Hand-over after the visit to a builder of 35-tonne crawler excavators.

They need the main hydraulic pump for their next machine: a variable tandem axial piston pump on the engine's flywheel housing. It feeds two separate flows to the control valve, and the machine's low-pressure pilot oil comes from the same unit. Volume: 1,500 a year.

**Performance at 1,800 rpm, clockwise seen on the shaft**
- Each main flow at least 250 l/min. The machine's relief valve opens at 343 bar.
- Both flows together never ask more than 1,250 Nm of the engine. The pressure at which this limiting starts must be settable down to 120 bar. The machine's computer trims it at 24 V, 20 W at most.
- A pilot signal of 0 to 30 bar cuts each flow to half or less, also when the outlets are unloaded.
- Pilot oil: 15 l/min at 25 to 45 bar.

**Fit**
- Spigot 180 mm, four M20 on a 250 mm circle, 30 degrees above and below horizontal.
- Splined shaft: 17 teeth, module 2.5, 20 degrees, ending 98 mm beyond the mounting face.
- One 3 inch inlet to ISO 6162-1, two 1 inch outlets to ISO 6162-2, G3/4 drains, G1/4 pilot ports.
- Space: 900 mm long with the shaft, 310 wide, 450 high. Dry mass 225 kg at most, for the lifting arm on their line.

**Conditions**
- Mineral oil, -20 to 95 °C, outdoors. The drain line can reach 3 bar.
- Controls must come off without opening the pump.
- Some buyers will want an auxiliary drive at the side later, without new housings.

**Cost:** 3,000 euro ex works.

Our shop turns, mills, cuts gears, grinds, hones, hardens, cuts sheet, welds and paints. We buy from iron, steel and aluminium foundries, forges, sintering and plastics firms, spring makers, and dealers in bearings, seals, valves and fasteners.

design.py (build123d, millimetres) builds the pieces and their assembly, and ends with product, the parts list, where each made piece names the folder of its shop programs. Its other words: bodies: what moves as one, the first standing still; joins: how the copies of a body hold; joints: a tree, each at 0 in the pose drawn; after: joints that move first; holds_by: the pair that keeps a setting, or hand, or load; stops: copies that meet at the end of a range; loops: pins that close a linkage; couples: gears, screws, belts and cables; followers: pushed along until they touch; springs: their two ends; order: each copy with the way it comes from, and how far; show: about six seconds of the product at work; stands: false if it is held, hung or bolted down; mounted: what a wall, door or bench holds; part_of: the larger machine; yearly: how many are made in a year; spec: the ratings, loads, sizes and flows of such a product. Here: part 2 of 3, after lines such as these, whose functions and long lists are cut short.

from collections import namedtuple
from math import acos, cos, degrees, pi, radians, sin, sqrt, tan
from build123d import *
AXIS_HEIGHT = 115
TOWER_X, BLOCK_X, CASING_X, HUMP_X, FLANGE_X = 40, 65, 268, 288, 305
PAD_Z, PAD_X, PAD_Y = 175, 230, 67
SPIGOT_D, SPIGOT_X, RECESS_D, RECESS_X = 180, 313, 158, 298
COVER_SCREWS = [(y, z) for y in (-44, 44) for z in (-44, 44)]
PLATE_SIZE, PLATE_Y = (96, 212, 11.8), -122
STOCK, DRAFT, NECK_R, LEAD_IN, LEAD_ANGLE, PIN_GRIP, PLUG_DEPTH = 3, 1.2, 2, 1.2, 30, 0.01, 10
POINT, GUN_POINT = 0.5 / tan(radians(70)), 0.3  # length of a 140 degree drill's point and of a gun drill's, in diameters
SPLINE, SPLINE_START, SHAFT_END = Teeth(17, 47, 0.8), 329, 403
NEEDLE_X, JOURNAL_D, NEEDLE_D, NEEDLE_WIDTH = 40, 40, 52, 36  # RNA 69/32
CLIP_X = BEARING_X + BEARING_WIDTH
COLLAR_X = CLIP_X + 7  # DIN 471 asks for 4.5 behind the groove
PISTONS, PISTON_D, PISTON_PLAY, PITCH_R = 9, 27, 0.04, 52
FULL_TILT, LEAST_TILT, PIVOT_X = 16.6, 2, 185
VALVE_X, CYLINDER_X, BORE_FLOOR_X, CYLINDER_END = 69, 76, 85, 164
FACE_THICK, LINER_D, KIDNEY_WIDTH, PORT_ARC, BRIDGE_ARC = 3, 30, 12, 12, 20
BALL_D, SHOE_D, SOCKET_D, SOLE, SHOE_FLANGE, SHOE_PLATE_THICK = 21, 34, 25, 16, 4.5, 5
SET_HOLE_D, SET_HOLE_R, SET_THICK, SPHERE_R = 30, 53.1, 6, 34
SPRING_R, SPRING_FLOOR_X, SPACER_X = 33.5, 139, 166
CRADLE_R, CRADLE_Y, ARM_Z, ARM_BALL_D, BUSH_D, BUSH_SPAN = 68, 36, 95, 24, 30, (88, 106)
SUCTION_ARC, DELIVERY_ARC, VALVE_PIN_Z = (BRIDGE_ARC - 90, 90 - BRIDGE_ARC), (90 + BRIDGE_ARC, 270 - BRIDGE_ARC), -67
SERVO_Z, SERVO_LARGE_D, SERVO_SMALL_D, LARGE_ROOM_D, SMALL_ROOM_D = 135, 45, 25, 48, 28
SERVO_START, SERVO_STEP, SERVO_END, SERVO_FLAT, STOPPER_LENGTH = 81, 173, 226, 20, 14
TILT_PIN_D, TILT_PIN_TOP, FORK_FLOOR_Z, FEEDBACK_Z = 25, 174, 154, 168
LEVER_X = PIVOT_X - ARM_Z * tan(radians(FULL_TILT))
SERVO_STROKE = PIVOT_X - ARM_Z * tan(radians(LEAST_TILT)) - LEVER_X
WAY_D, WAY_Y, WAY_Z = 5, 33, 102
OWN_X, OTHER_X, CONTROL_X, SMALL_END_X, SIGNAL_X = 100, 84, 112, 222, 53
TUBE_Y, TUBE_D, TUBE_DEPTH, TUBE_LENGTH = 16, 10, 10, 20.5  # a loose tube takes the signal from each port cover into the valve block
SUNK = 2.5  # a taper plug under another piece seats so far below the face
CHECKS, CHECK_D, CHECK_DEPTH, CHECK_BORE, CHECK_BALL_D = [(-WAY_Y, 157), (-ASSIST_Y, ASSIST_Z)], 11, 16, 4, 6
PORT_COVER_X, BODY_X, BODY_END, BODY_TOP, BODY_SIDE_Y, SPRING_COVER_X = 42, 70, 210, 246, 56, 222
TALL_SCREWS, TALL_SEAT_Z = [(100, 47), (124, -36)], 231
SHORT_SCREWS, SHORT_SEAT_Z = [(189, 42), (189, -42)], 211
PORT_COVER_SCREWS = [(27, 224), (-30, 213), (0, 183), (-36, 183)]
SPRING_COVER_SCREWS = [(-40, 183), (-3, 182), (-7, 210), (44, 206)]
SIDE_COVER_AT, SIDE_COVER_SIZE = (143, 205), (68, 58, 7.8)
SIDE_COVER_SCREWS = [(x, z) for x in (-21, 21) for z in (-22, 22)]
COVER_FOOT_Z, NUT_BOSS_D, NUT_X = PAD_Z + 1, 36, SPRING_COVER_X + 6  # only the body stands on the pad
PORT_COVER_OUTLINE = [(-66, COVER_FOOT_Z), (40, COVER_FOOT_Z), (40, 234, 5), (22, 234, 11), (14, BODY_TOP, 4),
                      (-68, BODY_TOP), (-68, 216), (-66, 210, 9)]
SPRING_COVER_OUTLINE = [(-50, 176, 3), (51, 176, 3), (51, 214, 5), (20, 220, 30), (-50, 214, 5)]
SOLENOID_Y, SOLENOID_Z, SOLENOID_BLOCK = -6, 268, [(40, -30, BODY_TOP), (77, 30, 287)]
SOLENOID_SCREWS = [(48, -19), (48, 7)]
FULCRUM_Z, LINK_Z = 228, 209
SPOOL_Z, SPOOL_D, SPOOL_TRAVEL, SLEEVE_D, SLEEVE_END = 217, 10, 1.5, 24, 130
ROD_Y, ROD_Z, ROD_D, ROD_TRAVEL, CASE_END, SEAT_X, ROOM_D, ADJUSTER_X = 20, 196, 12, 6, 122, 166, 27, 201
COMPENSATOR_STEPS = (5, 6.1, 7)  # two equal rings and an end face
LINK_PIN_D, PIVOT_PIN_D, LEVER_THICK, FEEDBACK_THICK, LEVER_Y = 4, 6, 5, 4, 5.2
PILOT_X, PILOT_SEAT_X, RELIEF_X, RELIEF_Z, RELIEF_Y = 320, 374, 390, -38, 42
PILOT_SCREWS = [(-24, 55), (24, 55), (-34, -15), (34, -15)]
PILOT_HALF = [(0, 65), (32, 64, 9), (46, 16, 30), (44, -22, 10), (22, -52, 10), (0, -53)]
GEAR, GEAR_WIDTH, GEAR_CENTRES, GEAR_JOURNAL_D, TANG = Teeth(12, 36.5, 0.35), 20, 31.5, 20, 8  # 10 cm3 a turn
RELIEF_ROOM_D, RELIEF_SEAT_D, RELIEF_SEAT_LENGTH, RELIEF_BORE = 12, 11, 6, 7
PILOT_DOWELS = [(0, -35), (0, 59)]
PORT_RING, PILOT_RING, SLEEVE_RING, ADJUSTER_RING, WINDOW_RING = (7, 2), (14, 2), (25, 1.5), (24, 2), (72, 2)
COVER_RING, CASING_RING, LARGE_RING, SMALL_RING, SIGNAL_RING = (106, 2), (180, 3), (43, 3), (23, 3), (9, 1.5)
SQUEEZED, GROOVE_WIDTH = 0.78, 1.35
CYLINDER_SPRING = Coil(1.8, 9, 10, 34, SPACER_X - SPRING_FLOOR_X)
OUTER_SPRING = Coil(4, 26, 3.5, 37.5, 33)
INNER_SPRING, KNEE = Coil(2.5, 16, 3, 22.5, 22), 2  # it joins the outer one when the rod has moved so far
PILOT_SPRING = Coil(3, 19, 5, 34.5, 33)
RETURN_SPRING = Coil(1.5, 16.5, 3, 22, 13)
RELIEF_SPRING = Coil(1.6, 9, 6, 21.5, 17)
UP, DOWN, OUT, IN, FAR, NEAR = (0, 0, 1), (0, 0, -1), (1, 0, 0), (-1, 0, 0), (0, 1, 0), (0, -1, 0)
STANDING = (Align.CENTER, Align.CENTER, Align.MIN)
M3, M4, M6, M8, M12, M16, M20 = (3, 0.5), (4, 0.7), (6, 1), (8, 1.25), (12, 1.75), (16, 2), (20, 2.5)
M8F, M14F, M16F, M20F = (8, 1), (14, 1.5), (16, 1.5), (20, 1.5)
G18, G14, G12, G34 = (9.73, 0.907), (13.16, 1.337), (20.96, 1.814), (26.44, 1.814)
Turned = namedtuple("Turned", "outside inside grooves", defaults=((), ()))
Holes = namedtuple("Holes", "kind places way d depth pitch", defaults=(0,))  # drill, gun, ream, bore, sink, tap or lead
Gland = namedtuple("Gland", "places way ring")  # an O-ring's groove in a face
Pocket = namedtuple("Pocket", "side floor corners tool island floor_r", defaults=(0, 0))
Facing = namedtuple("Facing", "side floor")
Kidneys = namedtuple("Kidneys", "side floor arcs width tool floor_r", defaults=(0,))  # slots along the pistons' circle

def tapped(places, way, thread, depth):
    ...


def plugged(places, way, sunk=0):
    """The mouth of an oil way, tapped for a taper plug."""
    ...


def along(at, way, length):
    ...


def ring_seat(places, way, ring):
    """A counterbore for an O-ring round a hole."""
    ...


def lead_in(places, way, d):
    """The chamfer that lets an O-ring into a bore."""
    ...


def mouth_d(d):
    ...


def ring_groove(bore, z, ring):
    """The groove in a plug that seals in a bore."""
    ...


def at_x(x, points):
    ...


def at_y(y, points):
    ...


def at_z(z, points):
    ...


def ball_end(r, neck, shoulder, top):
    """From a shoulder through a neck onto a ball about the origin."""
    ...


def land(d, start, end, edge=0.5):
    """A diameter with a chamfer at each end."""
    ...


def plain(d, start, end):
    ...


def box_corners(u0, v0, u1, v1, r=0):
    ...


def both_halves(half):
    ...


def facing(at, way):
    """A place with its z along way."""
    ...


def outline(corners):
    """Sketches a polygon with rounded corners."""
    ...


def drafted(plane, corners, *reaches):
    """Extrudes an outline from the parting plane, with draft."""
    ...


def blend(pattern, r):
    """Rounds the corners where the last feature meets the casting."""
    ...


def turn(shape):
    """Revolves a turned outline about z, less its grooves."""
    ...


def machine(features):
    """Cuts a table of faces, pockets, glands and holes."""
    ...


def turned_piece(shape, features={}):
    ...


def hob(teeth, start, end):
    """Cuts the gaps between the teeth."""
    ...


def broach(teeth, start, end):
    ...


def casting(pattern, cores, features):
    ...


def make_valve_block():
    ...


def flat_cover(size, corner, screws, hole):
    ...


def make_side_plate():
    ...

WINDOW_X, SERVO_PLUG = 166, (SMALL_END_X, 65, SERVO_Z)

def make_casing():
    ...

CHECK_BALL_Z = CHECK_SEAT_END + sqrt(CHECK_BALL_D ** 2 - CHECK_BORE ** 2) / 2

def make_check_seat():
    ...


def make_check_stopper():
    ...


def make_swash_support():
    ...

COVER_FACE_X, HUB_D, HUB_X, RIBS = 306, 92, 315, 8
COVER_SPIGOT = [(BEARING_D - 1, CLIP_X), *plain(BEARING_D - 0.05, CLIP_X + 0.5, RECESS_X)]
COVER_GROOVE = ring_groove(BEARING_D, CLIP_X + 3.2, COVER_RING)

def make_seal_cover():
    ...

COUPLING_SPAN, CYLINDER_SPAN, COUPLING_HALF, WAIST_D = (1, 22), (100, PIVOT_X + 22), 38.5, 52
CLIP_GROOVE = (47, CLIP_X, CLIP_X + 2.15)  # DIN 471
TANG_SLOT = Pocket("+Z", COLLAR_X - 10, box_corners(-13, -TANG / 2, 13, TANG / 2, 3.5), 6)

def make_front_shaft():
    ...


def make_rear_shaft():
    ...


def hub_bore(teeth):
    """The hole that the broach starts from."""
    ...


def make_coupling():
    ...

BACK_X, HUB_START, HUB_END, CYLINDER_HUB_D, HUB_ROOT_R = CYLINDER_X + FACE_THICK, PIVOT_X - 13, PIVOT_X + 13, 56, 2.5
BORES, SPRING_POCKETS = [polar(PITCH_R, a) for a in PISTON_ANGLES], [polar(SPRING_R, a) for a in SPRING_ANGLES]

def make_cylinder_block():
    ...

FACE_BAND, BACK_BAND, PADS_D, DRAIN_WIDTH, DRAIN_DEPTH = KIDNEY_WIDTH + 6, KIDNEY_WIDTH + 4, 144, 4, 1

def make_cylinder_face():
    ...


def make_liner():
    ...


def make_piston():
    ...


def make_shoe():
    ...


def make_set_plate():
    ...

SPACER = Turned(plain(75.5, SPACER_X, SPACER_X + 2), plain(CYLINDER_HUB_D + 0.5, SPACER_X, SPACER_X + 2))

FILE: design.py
SKIRT, NOSE = SPACER_X + 2 - PIVOT_X, CYLINDER_SPAN[1] - PIVOT_X
BUSH_NECK_D, BUSH_SHOULDER, BUSH_FLOOR = 65, SKIRT + 3, HUB_END + 1.5 - PIVOT_X
SPHERICAL_BUSH = Turned(plain(72, SKIRT, BUSH_SHOULDER) + ball_end(SPHERE_R, BUSH_NECK_D, BUSH_SHOULDER, NOSE),
                        plain(CYLINDER_HUB_D + 0.3, SKIRT, BUSH_FLOOR) + plain(hub_bore(SPLINE), BUSH_FLOOR, NOSE))


def make_spacer():
    return turned_piece(SPACER)


def make_spherical_bush():
    with BuildPart() as bush:
        turn(SPHERICAL_BUSH)
        broach(SPLINE, BUSH_FLOOR, NOSE)
    return bush.part


VALVE_BACK_X = VALVE_X + 0.5
VALVE_PLATE = Turned(plain(2 * PITCH_R + BACK_BAND, VALVE_X, VALVE_BACK_X) + land(148, VALVE_BACK_X, CYLINDER_X),
                     plain(2 * PITCH_R - BACK_BAND, VALVE_X, VALVE_BACK_X) + plain(NEEDLE_D + 0.2, VALVE_BACK_X, CYLINDER_X))


def valve_cuts(hand):
    """One suction and three delivery slots, and a notch that leads into each side. hand: 1 right, -1 left."""
    def handed(*arcs):
        return [(a, b) if hand > 0 else (180 - b, 180 - a) for a, b in arcs]

    start, end = DELIVERY_ARC
    return {"pin hole": Holes("drill", [(0, VALVE_PIN_Z, CYLINDER_X)], DOWN, 6.3, 8),
            "ports": Kidneys("+Z", VALVE_X - 0.5, handed(SUCTION_ARC, (start, start + 34), (163, 197), (end - 34, end)), KIDNEY_WIDTH, 10),
            "notches": Kidneys("+Z", CYLINDER_X - 1, handed((end - 180, end - 168), (end, end + 12)), 2, 2)}


def make_right_valve_plate():
    return turned_piece(VALVE_PLATE, valve_cuts(1))


def make_left_valve_plate():
    return turned_piece(VALVE_PLATE, valve_cuts(-1))


# ---------------------------------------------------------------- Swash plate and servo
SWASH_FACE, PLATE_SEAT_D, SHAFT_HOLE_D, ROCKER_Y, POCKET_FLOOR_R = SOLE + SHOE_PLATE_THICK, 74, 66, 66, 3
SWASH_CUTS = {
    "face": Holes("sink", [(SWASH_FACE - STOCK, 0, 0)], OUT, 150, STOCK),
    "plate seat": Holes("bore", [(SWASH_FACE, 0, 0)], OUT, PLATE_SEAT_D, 5),
    "shaft hole": Holes("sink", [(SWASH_FACE, 0, 0)], OUT, SHAFT_HOLE_D, 12),
    "shaft slot": Pocket("+X", SWASH_FACE + 4.5, box_corners(-28, -46, 28, 29, 26), 20),
    # Delivery oil in the pocket on the loaded side bears about two thirds of that rocker's load.
    "far pocket": Pocket("+X", CRADLE_R - 7, box_corners(42, -27, 61, 27, 7), 12, floor_r=POCKET_FLOOR_R),
    "near pocket": Pocket("+X", CRADLE_R - 7, box_corners(-61, -27, -42, 27, 7), 12, floor_r=POCKET_FLOOR_R),
    "far rocker": Pocket("+Y", CRADLE_Y - 0.1, box_corners(-85, 20, 85, 100, 5), 10, 2 * CRADLE_R - 0.04),
    "near rocker": Pocket("-Y", 0.1 - CRADLE_Y, box_corners(-85, 20, 85, 100, 5), 10, 2 * CRADLE_R - 0.04),
    "bush seat": Holes("bore", [(0, 0, BUSH_SPAN[1] + 2)], DOWN, BUSH_D, 24),
}


def swash_pattern():
    with BuildPart() as pattern:
        for r, reach in ((CRADLE_R + 2.5, ROCKER_Y), (CRADLE_R + 4.5, CRADLE_Y + 2)):  # rockers, and the rib that guides them
            with BuildSketch(Plane.XZ):
                Circle(r)
                with Locations((60, 0)):
                    Rectangle(80, 104, mode=Mode.INTERSECT)
            extrude(amount=reach, both=True, taper=DRAFT)
        add(drafted(Plane.XZ, box_corners(SWASH_FACE - STOCK, -80, 40, 80), 80, -80))
        with Locations(facing((0, 0, 0), OUT)):
            Cylinder(72, 200, mode=Mode.INTERSECT)
        arm = [(-21, 87, 2), (13, 87, 6), (22, 74, 6), (22, 55), (39, 55), (39, 82, 10), (20, 106.5, 10), (-21, 106.5, 2)]
        add(drafted(Plane.XZ, arm, 21, -21))
    return pattern.part


def make_swash_plate():
    return casting(swash_pattern(), None, SWASH_CUTS)


SHOE_PLATE = Turned(land(144, SOLE, SWASH_FACE) + plain(PLATE_SEAT_D + 0.04, SWASH_FACE, SWASH_FACE + 4)
                    + [(PLATE_SEAT_D - 1, SWASH_FACE + 4.5)], plain(SHAFT_HOLE_D, SOLE, SWASH_FACE + 4.5))
TILTING_BUSH = Turned(land(BUSH_D + 0.03, *BUSH_SPAN), plain(ARM_BALL_D, *BUSH_SPAN))


def make_shoe_plate():
    return turned_piece(SHOE_PLATE)


def make_tilting_bush():
    return turned_piece(TILTING_BUSH)


SERVO_PISTON = Turned(land(SERVO_LARGE_D - 0.04, SERVO_START, SERVO_STEP, 1)
                      + plain(SERVO_SMALL_D - 0.04, SERVO_STEP, SERVO_END - 1) + [(23, SERVO_END)], (),
                      [(SERVO_LARGE_D - 1, x, x + 1) for x in range(98, 135, 9)])
SERVO_CUTS = {"flat": Pocket("+Y", SERVO_FLAT, box_corners(LEVER_X - 14.5, -25, LEVER_X + 25, 25), 16),
              "pin hole": Holes("ream", [(0, SERVO_FLAT, LEVER_X)], NEAR, TILT_PIN_D, 44)}


def make_servo_piston():
    return turned_piece(SERVO_PISTON, SERVO_CUTS)


ARM_BALL_R, ARM_NECK_D, ARM_SHOULDER, COLLAR = ARM_BALL_D / 2 - 0.025, 18.5, -15, SERVO_Z + SERVO_FLAT - ARM_Z
TILTING_PIN = Turned(land(27, ARM_Z - TILT_PIN_TOP, -COLLAR) + plain(TILT_PIN_D - 0.03, -COLLAR, ARM_SHOULDER)
                     + ball_end(ARM_BALL_R, ARM_NECK_D, ARM_SHOULDER, 7))
FORK_SLOT, SLOT_MOUTH = FEEDBACK_THICK + 0.4, 8
TILTING_PIN_CUTS = {"fork slot": Pocket("-Z", ARM_Z - FORK_FLOOR_Z, box_corners(-20, -FORK_SLOT / 2, 20, FORK_SLOT / 2), 4),
                    "feedback pin": Holes("ream", [(0, 13.5, ARM_Z - FEEDBACK_Z)], NEAR, PIVOT_PIN_D - PIN_GRIP, 27)}


def make_tilting_pin():
    with BuildPart() as pin:
        turn(TILTING_PIN)
        machine(TILTING_PIN_CUTS)
        with BuildSketch(Plane.YZ):  # chamfers lead the lever into the slot
            with Locations((0, ARM_Z - TILT_PIN_TOP)):
                RegularPolygon(SLOT_MOUTH / 2, 4)
        extrude(amount=TILT_PIN_D, both=True, mode=Mode.SUBTRACT)
    return pin.part


STOPPER_RING_Z, BACKUP_WIDTH = 7.5, 1.4


def stopper(bore, ring):
    """Its groove takes an O-ring and, on the screw's side, a back-up ring."""
    d, start, end = ring_groove(bore, STOPPER_RING_Z, ring)
    return Turned(land(bore - 0.08, 0, STOPPER_LENGTH, 1), (), [(d, start - BACKUP_WIDTH, end)])


LARGE_STOPPER, SMALL_STOPPER = stopper(LARGE_ROOM_D, LARGE_RING), stopper(SMALL_ROOM_D, SMALL_RING)


def make_large_stopper():
    return turned_piece(LARGE_STOPPER)


def make_small_stopper():
    return turned_piece(SMALL_STOPPER)


# ---------------------------------------------------------------- Regulator
BOSS_Y, LEVER_BOSS_Y, GAUGE, BLEED, SIDE_WINDOW = -50, -54, (104, 190), (88, 201), (156, 213)
BODY_PORTS = [(OWN_X, -WAY_Y), (OWN_X, WAY_Y), (OTHER_X, WAY_Y), (CONTROL_X, 0)]
BODY_CUTS = {
    "foot": Facing("-Z", PAD_Z),
    "port cover face": Facing("-X", BODY_X),
    "spring cover face": Facing("+X", BODY_END),
    "side cover face": Facing("+Y", BODY_SIDE_Y),
    "lever boss": Facing("-Y", LEVER_BOSS_Y),
    "lever room": Pocket("-Z", 237, box_corners(143, -19, 172, 19, 8.5), 16),
    "fork room": Pocket("-Z", 210, box_corners(160, -5, 194, 5, 4.5), 8),
    "sleeve bore": Holes("bore", [(BODY_X, 0, SPOOL_Z)], OUT, SLEEVE_D, SLEEVE_END - BODY_X),
    "spool way": Holes("drill", [(BODY_X, 0, SPOOL_Z)], OUT, 14, 76),
    "case bore": Holes("bore", [(BODY_X, ROD_Y, ROD_Z)], OUT, SLEEVE_D, CASE_END - BODY_X),
    # Oil that leaks past the compensator runs into the lever room, so that it can't press on the rod.
    "leak room": Holes("sink", [(BODY_X, ROD_Y, ROD_Z)], OUT, SLEEVE_D - 2, CASE_END - BODY_X + 3),
    "leak drain": Holes("gun", [(CASE_END, ROD_Y - 9.3, ROD_Z)], OUT, 3, 31),
    "spring rooms": Holes("bore", [(BODY_END, y, ROD_Z) for y in (ROD_Y, -ROD_Y)], IN, ROOM_D, BODY_END - SEAT_X + 1),
    "adjuster lead-ins": lead_in([(BODY_END, y, ROD_Z) for y in (ROD_Y, -ROD_Y)], IN, ROOM_D),
    "rod bores": Holes("ream", [(BODY_X, y, ROD_Z) for y in (ROD_Y, -ROD_Y)], OUT, ROD_D, 98),
    "sleeve rings": ring_seat([(BODY_X, 0, SPOOL_Z), (BODY_X, ROD_Y, ROD_Z)], OUT, SLEEVE_RING),
    "pilot ring": ring_seat([(BODY_X, -ROD_Y, ROD_Z)], OUT, PILOT_RING),
    "side window": Holes("drill", at_y(BODY_SIDE_Y, [SIDE_WINDOW]), NEAR, 14, 40),
    "side ring": ring_seat(at_y(BODY_SIDE_Y, [SIDE_WINDOW]), NEAR, PILOT_RING),
    "foot ring": Gland([(WINDOW_X, 0, PAD_Z)], UP, WINDOW_RING),
    "port rings": ring_seat(at_z(PAD_Z, BODY_PORTS), UP, PORT_RING),
    "servo supply": Holes("drill", at_z(PAD_Z, BODY_PORTS[:1]), UP, WAY_D, 45),
    "both deliveries": Holes("drill", at_z(PAD_Z, BODY_PORTS[1:3]), UP, WAY_D, 26),
    "large end way": Holes("drill", at_z(PAD_Z, BODY_PORTS[3:]), UP, WAY_D, 34),
    "boss seats": Holes("sink", at_y(BOSS_Y - 4, [GAUGE, (OWN_X, SPOOL_Z)]), FAR, 26, 4),
    "cross way": Holes("drill", [(OWN_X, BOSS_Y, SPOOL_Z)], FAR, 6, 40),
    "cross plug": tapped([(OWN_X, BOSS_Y, SPOOL_Z)], FAR, M14F, 12),
    "gauge port": tapped(at_y(BOSS_Y, [GAUGE]), FAR, G14, 14),
    "bleed seat": Holes("sink", at_y(BOSS_Y - 4, [BLEED]), FAR, 11, 11),
    "pilot bleed": Holes("drill", at_y(-43, [BLEED]), FAR, 3, 22),  # ends on the pilot piston's flank, unused
    "bleed plug": plugged(at_y(-43, [BLEED]), FAR),
    "spare plug": plugged([(203, 51, 184)], NEAR),  # for a control that this pump doesn't carry
    "lever plugs": tapped([(LEVER_X, LEVER_BOSS_Y, z) for z in (FULCRUM_Z, LINK_Z)], FAR, M14F, 12),
    "pin ways": Holes("drill", [(LEVER_X, LEVER_BOSS_Y, FULCRUM_Z)], FAR, 8, 24),
    "link pin way": Holes("drill", [(LEVER_X, LEVER_BOSS_Y, LINK_Z)], FAR, 8, 37),
    "fulcrum": Holes("ream", [(LEVER_X, LEVER_BOSS_Y, FULCRUM_Z)], FAR, PIVOT_PIN_D - 2 * PIN_GRIP, 77),
    "tall seats": Holes("sink", at_z(BODY_TOP, TALL_SCREWS), DOWN, 15, BODY_TOP - TALL_SEAT_Z),
    "short seats": Holes("sink", at_z(BODY_TOP, SHORT_SCREWS), DOWN, 15, BODY_TOP - SHORT_SEAT_Z),
    "screw holes": Holes("drill", at_z(BODY_TOP, TALL_SCREWS + SHORT_SCREWS), DOWN, 9, BODY_TOP - PAD_Z + 0.5),
    "port cover screws": tapped(at_x(BODY_X, PORT_COVER_SCREWS), OUT, M6, 14),
    "spring cover screws": tapped(at_x(BODY_END, SPRING_COVER_SCREWS), IN, M6, 10),
    "side cover screws": tapped([(SIDE_COVER_AT[0] + x, BODY_SIDE_Y, SIDE_COVER_AT[1] + z)
                                 for x, z in SIDE_COVER_SCREWS], NEAR, M6, 14),
}


def body_pattern():
    start, end, foot = BODY_X - STOCK, BODY_END + STOCK, PAD_Z - STOCK

    def step(x, z, r):
        return [(start, foot), (x, foot), (x, z, r), (start, z)]

    with BuildPart() as pattern:
        add(drafted(Plane.XZ, step(end, 218, 2), 32, -32))  # spring rooms
        add(drafted(Plane.XZ, step(180, 235, 6), 44, -BODY_SIDE_Y - 2))
        blend(pattern, 2)
        crown = drafted(Plane.XZ, [*step(194, BODY_TOP, 10)[:3], (138, BODY_TOP, 30), (118, 241, 30), (start, 241)], 27, -27)
        add(crown.fillet(7, [e for e in crown.edges() if abs(e.center().Y) > 26 and e.center().Z > 235]))  # it rises over the levers
        add(drafted(Plane.XZ, box_corners(174, foot, end, 214.5), 50, -51))  # feet of the outer screws
        add(drafted(Plane.XZ, [(138, foot), (178, foot), (178, 195), (138, 195, 4)], 49))
        with BuildSketch(Plane.XZ.offset(30)):
            with Locations((LEVER_X, (FULCRUM_Z + LINK_Z) / 2)):
                SlotCenterToCenter(FULCRUM_Z - LINK_Z, 22, rotation=90)
        extrude(amount=2 - LEVER_BOSS_Y - 30, taper=2)
        with Locations(facing((LEVER_X, 0, FULCRUM_Z), NEAR)):
            Cone(12, 11, 30, align=STANDING)
        with Locations(*[facing(at, NEAR) for at in at_y(-40, [GAUGE, (OWN_X, SPOOL_Z)])]):
            Cone(12.5, 11.5, 12, align=STANDING)
        with Locations((172, -42, 190)):  # rib beside the lever boss
            Cylinder(6, 40, align=STANDING)
        with Locations((*SHORT_SCREWS[1], foot + 1.2)):
            Cylinder(11, 213 - foot - 1.2, align=STANDING)
    return pattern.part


def body_core():
    """The lever room, with its print."""
    with BuildPart() as core:
        with BuildSketch(Plane.XY.offset(234)):
            outline(box_corners(146, -16, 169, 16, 6))
        extrude(amount=-105)
    return core.part


def make_regulator_body():
    return casting(body_pattern(), body_core(), BODY_CUTS)


DEMAND_PORT, SIGNAL_PORT, TUBE_PORT = (58, -68, 229), (SIGNAL_X, -66, ROD_Z), (SIGNAL_X, TUBE_Y, COVER_FOOT_Z)
TOP_WAYS = [(50, SOLENOID_Y, BODY_TOP), (63, SOLENOID_Y, BODY_TOP), (62, -ROD_Y, BODY_TOP)]  # signal, drain, demand
PORT_COVER_CUTS = {
    "screw holes": Holes("drill", at_x(BODY_X, PORT_COVER_SCREWS), IN, 6.6, 29),
    "signal to compensator": Holes("drill", [(BODY_X, ROD_Y, ROD_Z)], IN, 3, 18),
    "demand and drain mouths": Holes("drill", [(BODY_X, -ROD_Y, ROD_Z + 4), (BODY_X, SOLENOID_Y, SPOOL_Z)], IN, 3, 8),
    "drain recess": Holes("sink", [(BODY_X, -4, SPOOL_Z)], IN, 8, 1.5),  # keeps the spool's bore open at its stop
    "ports": tapped([DEMAND_PORT, SIGNAL_PORT], FAR, G14, 14),
    "demand cross way": Holes("drill", [DEMAND_PORT], FAR, 8, 50),
    "signal cross way": Holes("drill", [SIGNAL_PORT], FAR, 8, 88),
    "signal riser": Holes("drill", TOP_WAYS[:1], DOWN, WAY_D, 50),
    "drain riser": Holes("drill", TOP_WAYS[1:2], DOWN, WAY_D, 31),
    "demand riser": Holes("drill", TOP_WAYS[2:], DOWN, WAY_D, 46),
    "top plugs": plugged(TOP_WAYS, DOWN, SUNK),
    "solenoid screws": tapped(at_z(BODY_TOP, SOLENOID_SCREWS), DOWN, M6, 11),
    "signal port": Holes("drill", [TUBE_PORT], UP, WAY_D, 20),
    "tube seat": Holes("bore", [TUBE_PORT], UP, TUBE_D, TUBE_DEPTH),
    "tube lead-in": lead_in([TUBE_PORT], UP, TUBE_D),
}


def make_port_cover():
    with BuildPart() as cover:
        with BuildSketch(Plane.YZ.offset(PORT_COVER_X)):
            outline(PORT_COVER_OUTLINE)
        extrude(amount=BODY_X - PORT_COVER_X)
        machine(PORT_COVER_CUTS)
    return cover.part


# The tube's waist lets it lean when its two seats are out of line
TUBE_GROOVES = [ring_groove(TUBE_D, z, PORT_RING) for z in (3, TUBE_LENGTH - 3)]
SIGNAL_TUBE = Turned(land(TUBE_D - 0.2, 0, TUBE_LENGTH), plain(4, 0, TUBE_LENGTH), [*TUBE_GROOVES, (8.5, 6, TUBE_LENGTH - 6)])


def make_signal_tube():
    return turned_piece(SIGNAL_TUBE)


SPRING_COVER_CUTS = {"screw holes": Holes("drill", at_x(SPRING_COVER_X, SPRING_COVER_SCREWS), IN, 6.6, 13),
                     "power adjuster": tapped([(NUT_X, ROD_Y, ROD_Z)], IN, M20F, 21),
                     "flow screw": tapped([(SPRING_COVER_X, -ROD_Y, ROD_Z)], IN, M8, 15)}


def make_spring_cover():
    with BuildPart() as cover:
        with BuildSketch(Plane.YZ.offset(BODY_END)):
            outline(SPRING_COVER_OUTLINE)
        extrude(amount=SPRING_COVER_X - BODY_END)
        with Locations(facing((SPRING_COVER_X, ROD_Y, ROD_Z), OUT)):  # lifts the adjuster's nut clear of the screw heads
            Cylinder(NUT_BOSS_D / 2, NUT_X - SPRING_COVER_X, align=STANDING)
        machine(SPRING_COVER_CUTS)
    return cover.part


SIDE_COVER = (SIDE_COVER_SIZE, 3, SIDE_COVER_SCREWS, 6.6)


def make_side_cover():
    return flat_cover(*SIDE_COVER)


SOLENOID_AT, SOLENOID_SEAT_Z = (SOLENOID_BLOCK[1][0], SOLENOID_Y, SOLENOID_Z), 277
# The three-way cartridge's stepped cavity: drain behind the thread, supply between its O-rings, signal at its nose
CAVITY_STEPS, SUPPLY_X, DRAIN_X, NOSE_X = (12, 10), 58.5, 66, 48
NOSE_GROOVES = [ring_groove(CAVITY_STEPS[0], -15, SIGNAL_RING), ring_groove(CAVITY_STEPS[1], -24.5, PORT_RING)]
SOLENOID_BLOCK_CUTS = {
    "valve thread": tapped([SOLENOID_AT], IN, M16F, 9),
    "large step": Holes("bore", [SOLENOID_AT], IN, CAVITY_STEPS[0], 21.5),
    "small step": Holes("bore", [SOLENOID_AT], IN, CAVITY_STEPS[1], 31),
    "large lead-in": lead_in([along(SOLENOID_AT, IN, 12)], IN, CAVITY_STEPS[0]),
    "small lead-in": lead_in([along(SOLENOID_AT, IN, 21.5)], IN, CAVITY_STEPS[1]),
    "screw seats": Holes("sink", at_z(SOLENOID_SEAT_Z + 10, SOLENOID_SCREWS), DOWN, 11, 10),
    "screw holes": Holes("drill", at_z(BODY_TOP, SOLENOID_SCREWS), UP, 6.6, 33),
    "signal way": Holes("drill", [(NOSE_X, SOLENOID_Y, BODY_TOP)], UP, 3, 30),
    "drain way": Holes("drill", [(DRAIN_X, SOLENOID_Y, BODY_TOP)], UP, 3, 17),
    "port rings": ring_seat(TOP_WAYS[:2], UP, SIGNAL_RING),
    "supply port": tapped([(SUPPLY_X, 30, SOLENOID_Z)], NEAR, G14, 13),
    "supply way": Holes("drill", [(SUPPLY_X, 30, SOLENOID_Z)], NEAR, 3, 33),
    "test ways": Holes("drill", [(SUPPLY_X, -30, SOLENOID_Z), (DRAIN_X, -30, 256)], FAR, 3, 25),
    "plugs": plugged([(SUPPLY_X, -30, SOLENOID_Z), (DRAIN_X, -30, 256)], FAR),
    "top plug": plugged([(NOSE_X, SOLENOID_Y, SOLENOID_SEAT_Z + 10)], DOWN),
}


def make_solenoid_block():
    low, high = map(Vector, SOLENOID_BLOCK)
    with BuildPart() as block:
        with Locations(low):
            Box(*(high - low), align=Align.MIN)
        machine(SOLENOID_BLOCK_CUTS)
    return block.part


# The regulator's valves, levers and adjusters
def cross_ports(*stations):
    return {"ports": Holes("drill", [(0, SLEEVE_D / 2, x) for x in stations], NEAR, 4, SLEEVE_D)}


# Sleeve and compensator case seal by close fit in honed bores, and end short of the port cover.
RETURN_SEAT_X, SLEEVE_X, SLEEVE_PLAY = 88, BODY_X + 0.3, 0.02
SLEEVE = Turned(land(SLEEVE_D - SLEEVE_PLAY, SLEEVE_X, SLEEVE_END),
                plain(17, SLEEVE_X, RETURN_SEAT_X) + plain(SPOOL_D, RETURN_SEAT_X, SLEEVE_END),
                [(20, x - 2.5, x + 2.5) for x in (OWN_X, CONTROL_X)])
SLEEVE_CUTS = cross_ports(OWN_X, CONTROL_X)
SPOOL_HEAD_X, SPOOL_END = RETURN_SEAT_X - RETURN_SPRING.fitted_length, 162
SPOOL = Turned(plain(6, BODY_X + SPOOL_TRAVEL, 73) + plain(16, 73, SPOOL_HEAD_X) + plain(13, SPOOL_HEAD_X, RETURN_SEAT_X - SPOOL_TRAVEL)
               + plain(SPOOL_D - 0.03, RETURN_SEAT_X - SPOOL_TRAVEL, SPOOL_END - 0.5) + [(9, SPOOL_END)],
               [*plain(4, BODY_X + SPOOL_TRAVEL, 118.5), (0, 118.5 + 4 * POINT), (0, SPOOL_END)],
               [(7, OWN_X - 2, CONTROL_X - 2.2), (7, CONTROL_X + 2.2, SLEEVE_END + 3)])
SPOOL_CUTS = {"clevis": Pocket("+Z", 148, box_corners(-FORK_SLOT / 2, -10, FORK_SLOT / 2, 10), 4),
              "pin hole": Holes("ream", [(SPOOL_D / 2, 0, LEVER_X)], IN, LINK_PIN_D + 0.03, 11),  # the control levers keep its pin in
              "drain hole": Holes("drill", [(SPOOL_D / 2, 0, 117)], IN, 2, 10)}


def make_sleeve():
    return turned_piece(SLEEVE, SLEEVE_CUTS)


def make_spool():
    return turned_piece(SPOOL, SPOOL_CUTS)


def stepped(play, stations):
    return [p for d, *span in zip(COMPENSATOR_STEPS, stations, stations[1:]) for p in plain(d - play, *span)]


ROD_X, ROD_TIP_D, STEM_BORE, STEM_FLOOR_X = CASE_END + 1, 6, 10, 225
COMPENSATOR_CASE = Turned(land(SLEEVE_D - SLEEVE_PLAY, SLEEVE_X, CASE_END, 0.3), stepped(0, (SLEEVE_X, OTHER_X - 2, OWN_X - 2, CASE_END)),
                          [(20, x - 2.5, x + 2.5) for x in (OTHER_X, OWN_X)])
CASE_CUTS = cross_ports(OTHER_X, OWN_X)
COMPENSATOR_PISTON = Turned(stepped(0.03, (BODY_X, OTHER_X + 1, OWN_X + 1, ROD_X)))


def push_rod(start, pip=()):
    """Its groove takes a lever's pin, and its tip the spring seat, H7/s6."""
    half = LINK_PIN_D / 2 + 0.05
    return Turned([*pip, *land(ROD_D - 0.03, start, SEAT_X), *plain(ROD_TIP_D + 0.025, SEAT_X, SEAT_END - 0.5), (5, SEAT_END)], (),
                  [(5, LEVER_X - half, LEVER_X + half)])


SPRING_X, SEAT_END = SEAT_X + 2, SEAT_X + 5
COMPENSATOR_ROD = push_rod(ROD_X)
PILOT_PISTON = push_rod(BODY_X + 1.5, plain(4, BODY_X, BODY_X + 1.5))  # at rest on its pip, it leaves the demand hole open
SPRING_SEAT = Turned(land(26, SEAT_X, SPRING_X, 0.3) + plain(12.5, SPRING_X, SEAT_END), plain(ROD_TIP_D, SEAT_X, SEAT_END))
HEAD_END, HEX_X, ADJUSTER_END = ADJUSTER_X + 6, 239, 243  # the head can back out 3 before it meets the spring cover
ADJUSTER_HEAD, ADJUSTER_GROOVE = land(ROOM_D - 0.1, ADJUSTER_X, HEAD_END), ring_groove(ROOM_D, ADJUSTER_X + 3, ADJUSTER_RING)
ADJUSTING_RING = Turned(ADJUSTER_HEAD, (), [ADJUSTER_GROOVE])
POWER_ADJUSTER = Turned(ADJUSTER_HEAD + plain(M20F[0], HEAD_END, HEX_X - 1) + [(18, HEX_X)] + plain(17, HEX_X, ADJUSTER_END),
                        [(mouth_d(STEM_BORE), ADJUSTER_X), *plain(STEM_BORE, ADJUSTER_X + LEAD_IN, STEM_FLOOR_X),
                         *plain(M8[0], STEM_FLOOR_X, ADJUSTER_END)],
                        [ADJUSTER_GROOVE, (17.5, HEAD_END, HEAD_END + 3)])
SPANNER_FLATS = {f"flat {k}": Pocket("+Z", HEX_X, box_corners(-15, y, 15, y + 10), 10) for k, y in enumerate((7, -17))}
# The inner spring is caged between the stem and a seat that slides on a shoulder screw, until the rod picks that seat up.
INNER_SEAT_X, INNER_SPRING_X = SEAT_END + KNEE, SEAT_END + KNEE + 2
STEM_X, STEM_END, SHOULDER_D, SHOULDER_LENGTH = INNER_SPRING_X + INNER_SPRING.fitted_length, 213, 4, 12
CAGE_X = STEM_X - SHOULDER_LENGTH
INNER_SEAT = Turned(land(17, INNER_SEAT_X, INNER_SPRING_X, 0.3) + plain(10.5, INNER_SPRING_X, CAGE_X + 3),
                    plain(7.2, INNER_SEAT_X, CAGE_X) + plain(SHOULDER_D + 0.1, CAGE_X, CAGE_X + 3))
ADJUSTING_STEM = Turned(land(16, STEM_X, STEM_X + 3) + plain(STEM_BORE - 0.1, STEM_X + 3, STEM_END - 0.5) + [(9, STEM_END)], (),
                        [ring_groove(STEM_BORE, 209, PORT_RING)])
STEM_CUTS = {"shoulder screw": tapped([(0, 0, STEM_X)], UP, M3, 7)}


def make_compensator_case():
    return turned_piece(COMPENSATOR_CASE, CASE_CUTS)


def make_compensator_piston():
    return turned_piece(COMPENSATOR_PISTON)


def make_compensator_rod():
    return turned_piece(COMPENSATOR_ROD)


def make_pilot_piston():
    return turned_piece(PILOT_PISTON)


def make_spring_seat():
    return turned_piece(SPRING_SEAT)


def make_adjusting_ring():
    return turned_piece(ADJUSTING_RING)


def make_power_adjuster():
    return turned_piece(POWER_ADJUSTER, SPANNER_FLATS)


def make_adjusting_stem():
    return turned_piece(ADJUSTING_STEM, STEM_CUTS)


def make_inner_seat():
    return turned_piece(INNER_SEAT)


# Levers hang from their top hole; holes are (x, y, diameter). The wide hole lets the other lever take over.
Lever = namedtuple("Lever", "corners holes thick")
FORK = PIVOT_PIN_D / 2 + 0.04
# The fork's flared mouth finds the feedback pin when the regulator is lowered with the lever swung out.
FEEDBACK_HALF = [(5.5, 5, 4), (6.5, -47, 10), (13, -59), (12, -61), (FORK, -56), (FORK, -45, 2)]
FEEDBACK_LEVER = Lever(both_halves(FEEDBACK_HALF),
                       [(0, 0, LINK_PIN_D + 0.05), (0, LINK_Z - SPOOL_Z, LINK_PIN_D - PIN_GRIP)], FEEDBACK_THICK)
CONTROL_LEVER = Lever([(-6, 6, 5), (-6, -37, 4), (5, -37, 4), (10, -18, 10), (6, 6, 5)],
                      [(0, 0, PIVOT_PIN_D + 0.05), (LINK_PIN_D / 2, LINK_Z - FULCRUM_Z, 2 * LINK_PIN_D),
                       (0, ROD_Z - FULCRUM_Z, LINK_PIN_D - PIN_GRIP)], LEVER_THICK)


def lever(shape):
    with BuildPart() as piece:
        with BuildSketch():
            outline(shape.corners)
            for x, y, d in shape.holes:
                with Locations((x, y)):
                    Circle(d / 2, mode=Mode.SUBTRACT)
        extrude(amount=shape.thick)
    return piece.part


def make_feedback_lever():
    return lever(FEEDBACK_LEVER)


def make_control_lever():
    return lever(CONTROL_LEVER)


def tube(outer, inner, length):
    return turned_piece(Turned(plain(outer, 0, length), plain(inner, 0, length)))


def spring(coil):
    return tube(coil.outer, coil.outer - 2 * coil.wire, coil.fitted_length)


def make_cylinder_spring():
    return spring(CYLINDER_SPRING)


def make_outer_spring():
    return spring(OUTER_SPRING)


def make_inner_spring():
    return spring(INNER_SPRING)


def make_pilot_spring():
    return spring(PILOT_SPRING)


def make_return_spring():
    return spring(RETURN_SPRING)


def make_relief_spring():
    return spring(RELIEF_SPRING)


# ---------------------------------------------------------------- Pilot pump
GEAR_AXES, MESH_Z, GEAR_PORT_Y, GEAR_END = [(0, 0), (0, GEAR_CENTRES)], GEAR_CENTRES / 2, 14, PILOT_X + GEAR_WIDTH
PILOT_FLANGE = Turned(COVER_SPIGOT + land(RECESS_D - 1, RECESS_X, PILOT_X),
                      [*plain(98, CLIP_X, COLLAR_X + 2), (0, COLLAR_X + 2), (0, PILOT_X)], [COVER_GROOVE])
PILOT_FLANGE_CUTS = {"screw seats": Holes("sink", at_z(PILOT_X, COVER_SCREWS), DOWN, 14, PILOT_X - COVER_FACE_X),
                     "screw holes": Holes("drill", at_z(PILOT_X, COVER_SCREWS), DOWN, 9, 23),
                     "journals": Holes("ream", at_z(PILOT_X, GEAR_AXES), DOWN, GEAR_JOURNAL_D, 22),
                     "trapped oil reliefs": Holes("sink", [(x, MESH_Z, PILOT_X) for x in (-6.3, 6.3)], DOWN, 6, 1.5),
                     "dowels": Holes("ream", at_z(PILOT_X, PILOT_DOWELS), DOWN, 6 - PIN_GRIP, 10),
                     "body screws": tapped(at_z(PILOT_X, PILOT_SCREWS), DOWN, M8, 13)}
PILOT_BODY_CUTS = {
    "joint": Facing("-X", PILOT_X),
    "outlet face": Facing("-Z", -66),
    "gear rooms": Holes("bore", at_x(PILOT_X, GEAR_AXES), OUT, GEAR.tip_d + 0.1, GEAR_WIDTH),
    "journals": Holes("bore", at_x(PILOT_X, GEAR_AXES), OUT, GEAR_JOURNAL_D, GEAR_WIDTH + 18),
    "dowels": Holes("ream", at_x(PILOT_X, PILOT_DOWELS), OUT, 6.02, 7),
    "joint ring": Gland([(PILOT_X, 0, MESH_Z)], OUT, WINDOW_RING),
    "gear ports": Holes("drill", [(PILOT_X, y, MESH_Z) for y in (GEAR_PORT_Y, -GEAR_PORT_Y)], OUT, 12, 73),
    "screw holes": Holes("drill", at_x(PILOT_X, PILOT_SCREWS), OUT, 9, 58),
    "screw seats": Holes("sink", at_x(410, PILOT_SCREWS), IN, 15, 410 - PILOT_SEAT_X),
    "far seats": Holes("sink", [(RELIEF_X, -RELIEF_Y - 6, z) for z in (MESH_Z, RELIEF_Z)], FAR, 36, 6),
    "near seat": Holes("sink", [(RELIEF_X, RELIEF_Y + 6, RELIEF_Z)], NEAR, 36, 6),
    "inlet": tapped([(RELIEF_X, -RELIEF_Y, MESH_Z)], FAR, G12, 16),
    "inlet way": Holes("drill", [(RELIEF_X, -RELIEF_Y, MESH_Z)], FAR, 14, 30),
    "outlet": tapped([(RELIEF_X, GEAR_PORT_Y, -66)], UP, G14, 14),
    "outlet way": Holes("drill", [(RELIEF_X, GEAR_PORT_Y, -66)], UP, 9, 82),
    "relief room": Holes("bore", [(RELIEF_X, -RELIEF_Y, RELIEF_Z)], FAR, RELIEF_ROOM_D, RELIEF_Y),
    "relief seat": Holes("bore", [(RELIEF_X, -RELIEF_Y, RELIEF_Z)], FAR, RELIEF_SEAT_D, RELIEF_Y + RELIEF_SEAT_LENGTH),
    "relief screw": tapped([(RELIEF_X, -RELIEF_Y, RELIEF_Z)], FAR, M14F, 13),
    "relief way": Holes("drill", [(RELIEF_X, RELIEF_Y, RELIEF_Z)], NEAR, RELIEF_BORE, RELIEF_Y),
    "gauge port": tapped([(RELIEF_X, RELIEF_Y, RELIEF_Z)], NEAR, G14, 14),
    "return way": Holes("drill", [(RELIEF_X, -GEAR_PORT_Y + 4, -66)], UP, 7, 80),
    "return plug": plugged([(RELIEF_X, -GEAR_PORT_Y + 4, -66)], UP),
}


def pilot_pattern():
    with BuildPart() as pattern:
        with BuildSketch(Plane.YZ.offset(PILOT_X - STOCK)):
            outline(both_halves(PILOT_HALF))
        extrude(amount=70)
        add(drafted(Plane.XZ, box_corners(PILOT_X - STOCK, -80, PILOT_SEAT_X + 2, 80), 60, -60), mode=Mode.INTERSECT)
        add(drafted(Plane.XZ, [(370, -50), (378, -50), (378, -68.5), (402, -68.5), (402, 36, 10), (370, 36)], 25, -25))
        for z, way in ((RELIEF_Z, FAR), (RELIEF_Z, NEAR), (MESH_Z, NEAR)):  # relief barrel and inlet boss
            with Locations(facing((RELIEF_X, 0, z), way)):
                Cone(16.5, 15.5, RELIEF_Y + 2, align=STANDING)
    return pattern.part


def make_pilot_flange():
    return turned_piece(PILOT_FLANGE, PILOT_FLANGE_CUTS)


def make_pilot_body():
    return casting(pilot_pattern(), None, PILOT_BODY_CUTS)


# The relief valve, from its seat's edge. The poppet's skirt guides it, and the oil that must pass the skirt damps it
POPPET_FLOOR, POPPET_LIFT = -16.5, 1
RELIEF_SEAT = Turned(land(RELIEF_SEAT_D + 0.03, 0, RELIEF_SEAT_LENGTH, 0.3), plain(RELIEF_BORE, 0, RELIEF_SEAT_LENGTH))
RELIEF_POPPET = Turned(plain(RELIEF_ROOM_D - 0.3, -24, -14.5) + plain(RELIEF_BORE + 2, -14.5, -1) + [(RELIEF_BORE - 3, 1.5)],
                       [*plain(RELIEF_SPRING.outer + 0.3, -24, POPPET_FLOOR), (0, POPPET_FLOOR), (0, 1.5)])


def make_relief_seat():
    return turned_piece(RELIEF_SEAT)


def make_relief_poppet():
    return turned_piece(RELIEF_POPPET)


def gear_blank(start, stock=0):
    """A gear on its journals, with stock on its sides; the hole drains the blind journal."""
    journal, end, left, right = GEAR_JOURNAL_D - 0.04, GEAR_END + 16, PILOT_X + 0.03 - stock, GEAR_END - 0.03 + stock
    return Turned([(journal - 1, start), *plain(journal, start + 0.5, left), *plain(GEAR.tip_d, left, right),
                   *plain(journal, right, end - 0.5), (journal - 1, end)], plain(WAY_D, start, end))


TANG_X, IDLER_X = TANG_SLOT.floor + 1, PILOT_X - 16
DRIVE_GEAR, IDLER_GEAR = gear_blank(TANG_X), gear_blank(IDLER_X)
TANG_FLATS = {f"flat {k}": Pocket("-Z", COLLAR_X + 1.5, box_corners(-12, y, 12, y + 10), 10)
              for k, y in enumerate((TANG / 2 - 0.1, 0.1 - TANG / 2 - 10))}


def pilot_gear(blank, features={}):
    with BuildPart() as gear:
        turn(blank)
        hob(GEAR, PILOT_X, GEAR_END)
        machine(features)
    return gear.part


def make_drive_gear():
    return pilot_gear(DRIVE_GEAR, TANG_FLATS)


def make_idler_gear():
    return pilot_gear(IDLER_GEAR)


# ---------------------------------------------------------------- Bought parts
CAP_HEADS = {6: (10, 5), 8: (13, 6), 12: (18, 10), 20: (30, 17)}  # ISO 4762: head and key


def hexagon(flats, start, end, mode=Mode.ADD):
    with BuildSketch(Plane.XY.offset(start)) as sketch:
        RegularPolygon(flats / 2, 6, major_radius=False)
    extrude(sketch.sketch, end - start, mode=mode)


def socketed(outside, key, depth):
    with BuildPart() as screw:
        turn(Turned(outside))
        hexagon(key, outside[-1][1] - depth, outside[-1][1], Mode.SUBTRACT)
    return screw.part


def shank(d, length):
    return [(d - 1.2, -length), *plain(d, 0.6 - length, 0)]


def cap_screw(d, length):
    head, key = CAP_HEADS[d]
    return socketed(shank(d, length) + plain(head, 0, 0.9 * d) + [(head - 0.18 * d, d)], key, 0.55 * d)


def set_screw(d, length):
    return socketed(shank(d, length), d / 2, min(d, length / 2))


def hex_head(flats, height, inside=()):
    turn(Turned(land(1.16 * flats, 0, height, 0.08 * flats), inside))
    hexagon(flats, 0, height, Mode.INTERSECT)


def nut(d, flats, height):
    with BuildPart() as piece:
        hex_head(flats, height, plain(d, 0, height))
    return piece.part


def hex_plug(d, length, flats, height):
    with BuildPart() as plug:
        hex_head(flats, height)
        turn(Turned(shank(d, length)))
    return plug.part


def dowel(d, length, **features):
    return turned_piece(Turned(land(d, 0, length, 0.1 * d)), features)

def shoulder_screw():
    return socketed(shank(M3[0], 6) + plain(SHOULDER_D, 0, SHOULDER_LENGTH) + plain(7, SHOULDER_LENGTH, SHOULDER_LENGTH + 3), 2, 2)


def o_ring(ring):
    return Torus((ring[0] + ring[1]) / 2, ring[1] / 2)


def snap_ring():
    with BuildPart() as ring:
        add(tube(58, CLIP_GROOVE[0], 2))
        Box(40, 6, 6, align=(Align.MIN, Align.CENTER, Align.CENTER), mode=Mode.SUBTRACT)
    return ring.part


def backup_ring(bore, groove):
    with BuildPart() as ring:
        add(tube(bore, groove[0], BACKUP_WIDTH))
        with Locations((bore / 2, 0, BACKUP_WIDTH / 2)):
            Box(8, 8, 0.2, rotation=(30, 0, 0), mode=Mode.SUBTRACT)
    return Pos(0, 0, groove[1]) * ring.part


def eye_bolt():
    with BuildPart() as bolt:
        turn(Turned(shank(12, 20.5) + plain(30, 0, 5) + [(16, 11)]))
        with Locations((0, 0, 28)):
            Torus(21, 5.5, rotation=(90, 0, 0))
    return bolt.part


def solenoid_valve():
    with BuildPart() as valve:
        nose = land(CAVITY_STEPS[1] - 0.05, -27, -22, 0.3) + plain(8, -22, -17) + land(CAVITY_STEPS[0] - 0.05, -17, -13, 0.3)
        turn(Turned(nose + plain(10.5, -13, -7) + plain(M16F[0], -7, 0) + plain(24, 0, 18) + land(34, 18, 36, 2) + land(32, 36, 108, 2.5)
                    + plain(26, 108, 113) + plain(6, 113, 127), (), NOSE_GROOVES))
        hexagon(27, 0, 10)
        hexagon(13, 113, 120)
        for width, reach, start, end in ((20, 22, 28, 104), (17, 34, 42, 74), (9, 37, 56, 68)):  # foot, socket, latch
            with BuildSketch(Plane.XY.offset(start)):
                outline(box_corners(-reach, -width / 2, 0, width / 2, 2))
            extrude(amount=end - start)
        with Locations((-28, 0, 74)):
            Box(8, 13, 24, mode=Mode.SUBTRACT)
    return valve.part


# ---------------------------------------------------------------- Places
FRONT = Pos(0, 0, AXIS_HEIGHT)
REAR = FRONT * Rot(0, 0, 180)
SWASH = Pos(PIVOT_X, 0, 0) * Rot(0, -FULL_TILT, 0)
BALLS = [(PIVOT_X - z * tan(radians(FULL_TILT)), y, z) for y, z in BORES]
LARGE_STOPPER_X, SMALL_STOPPER_X = SERVO_START - STOPPER_LENGTH, SERVO_END + SERVO_STROKE + STOPPER_LENGTH
RELIEF, RELIEF_SPRING_Y = REAR * facing((RELIEF_X, 0, RELIEF_Z), FAR), POPPET_FLOOR - RELIEF_SPRING.fitted_length


def axial(x=0, y=0, z=0):
    return facing((x, y, z), OUT)


def tilted(at=(PIVOT_X, 0, 0)):
    return Pos(at) * Rot(0, -FULL_TILT, 0) * axial()


def mouths(*cuts, lift=0):
    """The places of what is screwed into these holes."""
    return [facing(at, tuple(-Vector(cut.way))) * Pos(0, 0, lift) for cut in cuts for at in cut.places]


def plug_places(*tables):
    """Where the taper plugs seat in the holes that are tapped for them."""
    return [place for features in tables for cut in features.values() if cut[0] == "tap" and (cut.d, cut.pitch) == M8F
            for place in mouths(cut, lift=PLUG_DEPTH - cut.depth)]


def seated(ring, *cuts):
    return mouths(*cuts, lift=-SQUEEZED * ring[1] / 2)


def in_groove(groove, x=0, y=0, z=0):
    return axial(x + (groove[1] + groove[2]) / 2, y, z)


def on(unit, piece, *places):
    return [unit * place * piece for place in places]


def both(piece, *places):
    return on(FRONT, piece, *places) + on(REAR, piece, *places)


if __name__ == "__main__":
    port_ring, window_ring = o_ring(PORT_RING), o_ring(WINDOW_RING)
    taper_plug, gauge_plug = set_screw(M8F[0], 8), hex_plug(G14[0], 11, 19, 8)
    large_end, small_end = axial(LARGE_STOPPER_X, 0, SERVO_Z), facing((SMALL_STOPPER_X, 0, SERVO_Z), IN)
    port_plug, top_plugs = socketed(shank(G14[0], 11) + land(21, 0, 6), 6, 5), plug_places(PORT_COVER_CUTS)
    signal_tube, signal_ring = Pos(SIGNAL_X, TUBE_Y, PAD_Z - TUBE_DEPTH), o_ring(SIGNAL_RING)
    assembly = Compound(children=[
        FRONT * make_valve_block(),  # Valve block-1
        FRONT * facing((0, PLATE_Y, 0), NEAR) * make_side_plate(),  # Side plate-1
        *both(make_casing(), Pos()),  # Casing
        *both(make_swash_support(), Pos()),  # Swash support
        FRONT * axial() * make_seal_cover(),  # Seal cover-1
        FRONT * axial() * make_front_shaft(),  # Front shaft-1
        REAR * axial() * make_rear_shaft(),  # Rear shaft-1
        FRONT * axial() * make_coupling(),  # Coupling-1
        FRONT * axial() * make_right_valve_plate(),  # Right valve plate-1
        REAR * axial() * make_left_valve_plate(),  # Left valve plate-1
        *both(make_cylinder_block(), axial()),  # Cylinder block
        *both(make_cylinder_face(), axial()),  # Cylinder face
        *both(make_liner(), *[axial(0, *at) for at in BORES]),  # Liner
        *both(make_piston(), *[axial(*at) for at in BALLS]),  # Piston
        *both(make_shoe(), *[tilted(at) for at in BALLS]),  # Shoe
        *both(make_cylinder_spring(), *[axial(SPRING_FLOOR_X, *at) for at in SPRING_POCKETS]),  # Cylinder spring
        *both(make_spacer(), axial()),  # Spacer
        *both(make_spherical_bush(), axial(PIVOT_X)),  # Spherical bush
        *both(make_set_plate(), tilted()),  # Set plate
        *both(make_shoe_plate(), tilted()),  # Shoe plate
        *both(make_swash_plate(), SWASH),  # Swash plate
        *both(make_tilting_bush(), SWASH),  # Tilting bush
        *both(make_tilting_pin(), facing((LEVER_X, 0, ARM_Z), DOWN)),  # Tilting pin
        *both(make_servo_piston(), axial(z=SERVO_Z)),  # Servo piston
        *both(make_large_stopper(), large_end),  # Large stopper
        *both(make_small_stopper(), small_end),  # Small stopper
        *both(make_check_seat(), *[axial(BLOCK_X, *at) for at in CHECKS]),  # Check seat
        *both(make_check_stopper(), *[axial(BLOCK_X, *at) for at in CHECKS]),  # Check stopper
        *both(Sphere(CHECK_BALL_D / 2), *[axial(BLOCK_X + CHECK_BALL_Z, *at) for at in CHECKS]),  # Check ball
        *both(make_signal_tube(), signal_tube),  # Signal tube
        *both(make_regulator_body(), Pos()),  # Regulator body
        *both(make_port_cover(), Pos()),  # Port cover
        *both(make_spring_cover(), Pos()),  # Spring cover
        *both(make_side_cover(), facing(*at_y(BODY_SIDE_Y, [SIDE_COVER_AT]), FAR)),  # Side cover
        FRONT * make_solenoid_block(),  # Solenoid block-1
        *both(make_sleeve(), axial(z=SPOOL_Z)),  # Sleeve
        *both(make_spool(), axial(z=SPOOL_Z)),  # Spool
        *both(make_return_spring(), axial(SPOOL_HEAD_X, 0, SPOOL_Z)),  # Return spring
        *both(make_compensator_case(), axial(0, ROD_Y, ROD_Z)),  # Compensator case
        *both(make_compensator_piston(), axial(0, ROD_Y, ROD_Z)),  # Compensator piston
        *both(make_compensator_rod(), axial(0, ROD_Y, ROD_Z)),  # Compensator rod
        *both(make_pilot_piston(), axial(0, -ROD_Y, ROD_Z)),  # Pilot piston
        *both(make_spring_seat(), axial(0, ROD_Y, ROD_Z), axial(0, -ROD_Y, ROD_Z)),  # Spring seat
        *both(make_outer_spring(), axial(SPRING_X, ROD_Y, ROD_Z)),  # Outer spring
        *both(make_inner_spring(), axial(INNER_SPRING_X, ROD_Y, ROD_Z)),  # Inner spring
        *both(make_inner_seat(), axial(0, ROD_Y, ROD_Z)),  # Inner seat
        *both(shoulder_screw(), facing((STEM_X, ROD_Y, ROD_Z), IN)),  # Shoulder screw
        *both(make_pilot_spring(), axial(SPRING_X, -ROD_Y, ROD_Z)),  # Pilot spring
        *both(make_power_adjuster(), axial(0, ROD_Y, ROD_Z)),  # Power adjuster
        *both(make_adjusting_stem(), axial(0, ROD_Y, ROD_Z)),  # Adjusting stem
        *both(make_adjusting_ring(), axial(0, -ROD_Y, ROD_Z)),  # Adjusting ring
        *both(make_feedback_lever(), facing((LEVER_X, FEEDBACK_THICK / 2, SPOOL_Z), NEAR)),  # Feedback lever
        *both(make_control_lever(), *[facing((LEVER_X, y, FULCRUM_Z), NEAR) for y in (LEVER_Y + LEVER_THICK, -LEVER_Y)]),  # Control lever
        REAR * axial() * make_pilot_flange(),  # Pilot flange-1
        REAR * make_pilot_body(),  # Pilot body-1
        REAR * axial() * make_drive_gear(),  # Drive gear-1
        REAR * axial(z=GEAR_CENTRES) * Rot(0, 0, 180 / GEAR.count) * make_idler_gear(),  # Idler gear-1
        RELIEF * make_relief_seat(),  # Relief seat-1
        RELIEF * make_relief_poppet(),  # Relief poppet-1
        RELIEF * Pos(0, 0, RELIEF_SPRING_Y) * make_relief_spring(),  # Relief spring-1
        RELIEF * facing((0, 0, RELIEF_SPRING_Y - 20), DOWN) * set_screw(M14F[0], 20),  # Relief screw-1
        RELIEF * facing((0, 0, -RELIEF_Y), DOWN) * nut(M14F[0], 21, 7),  # Relief nut-1
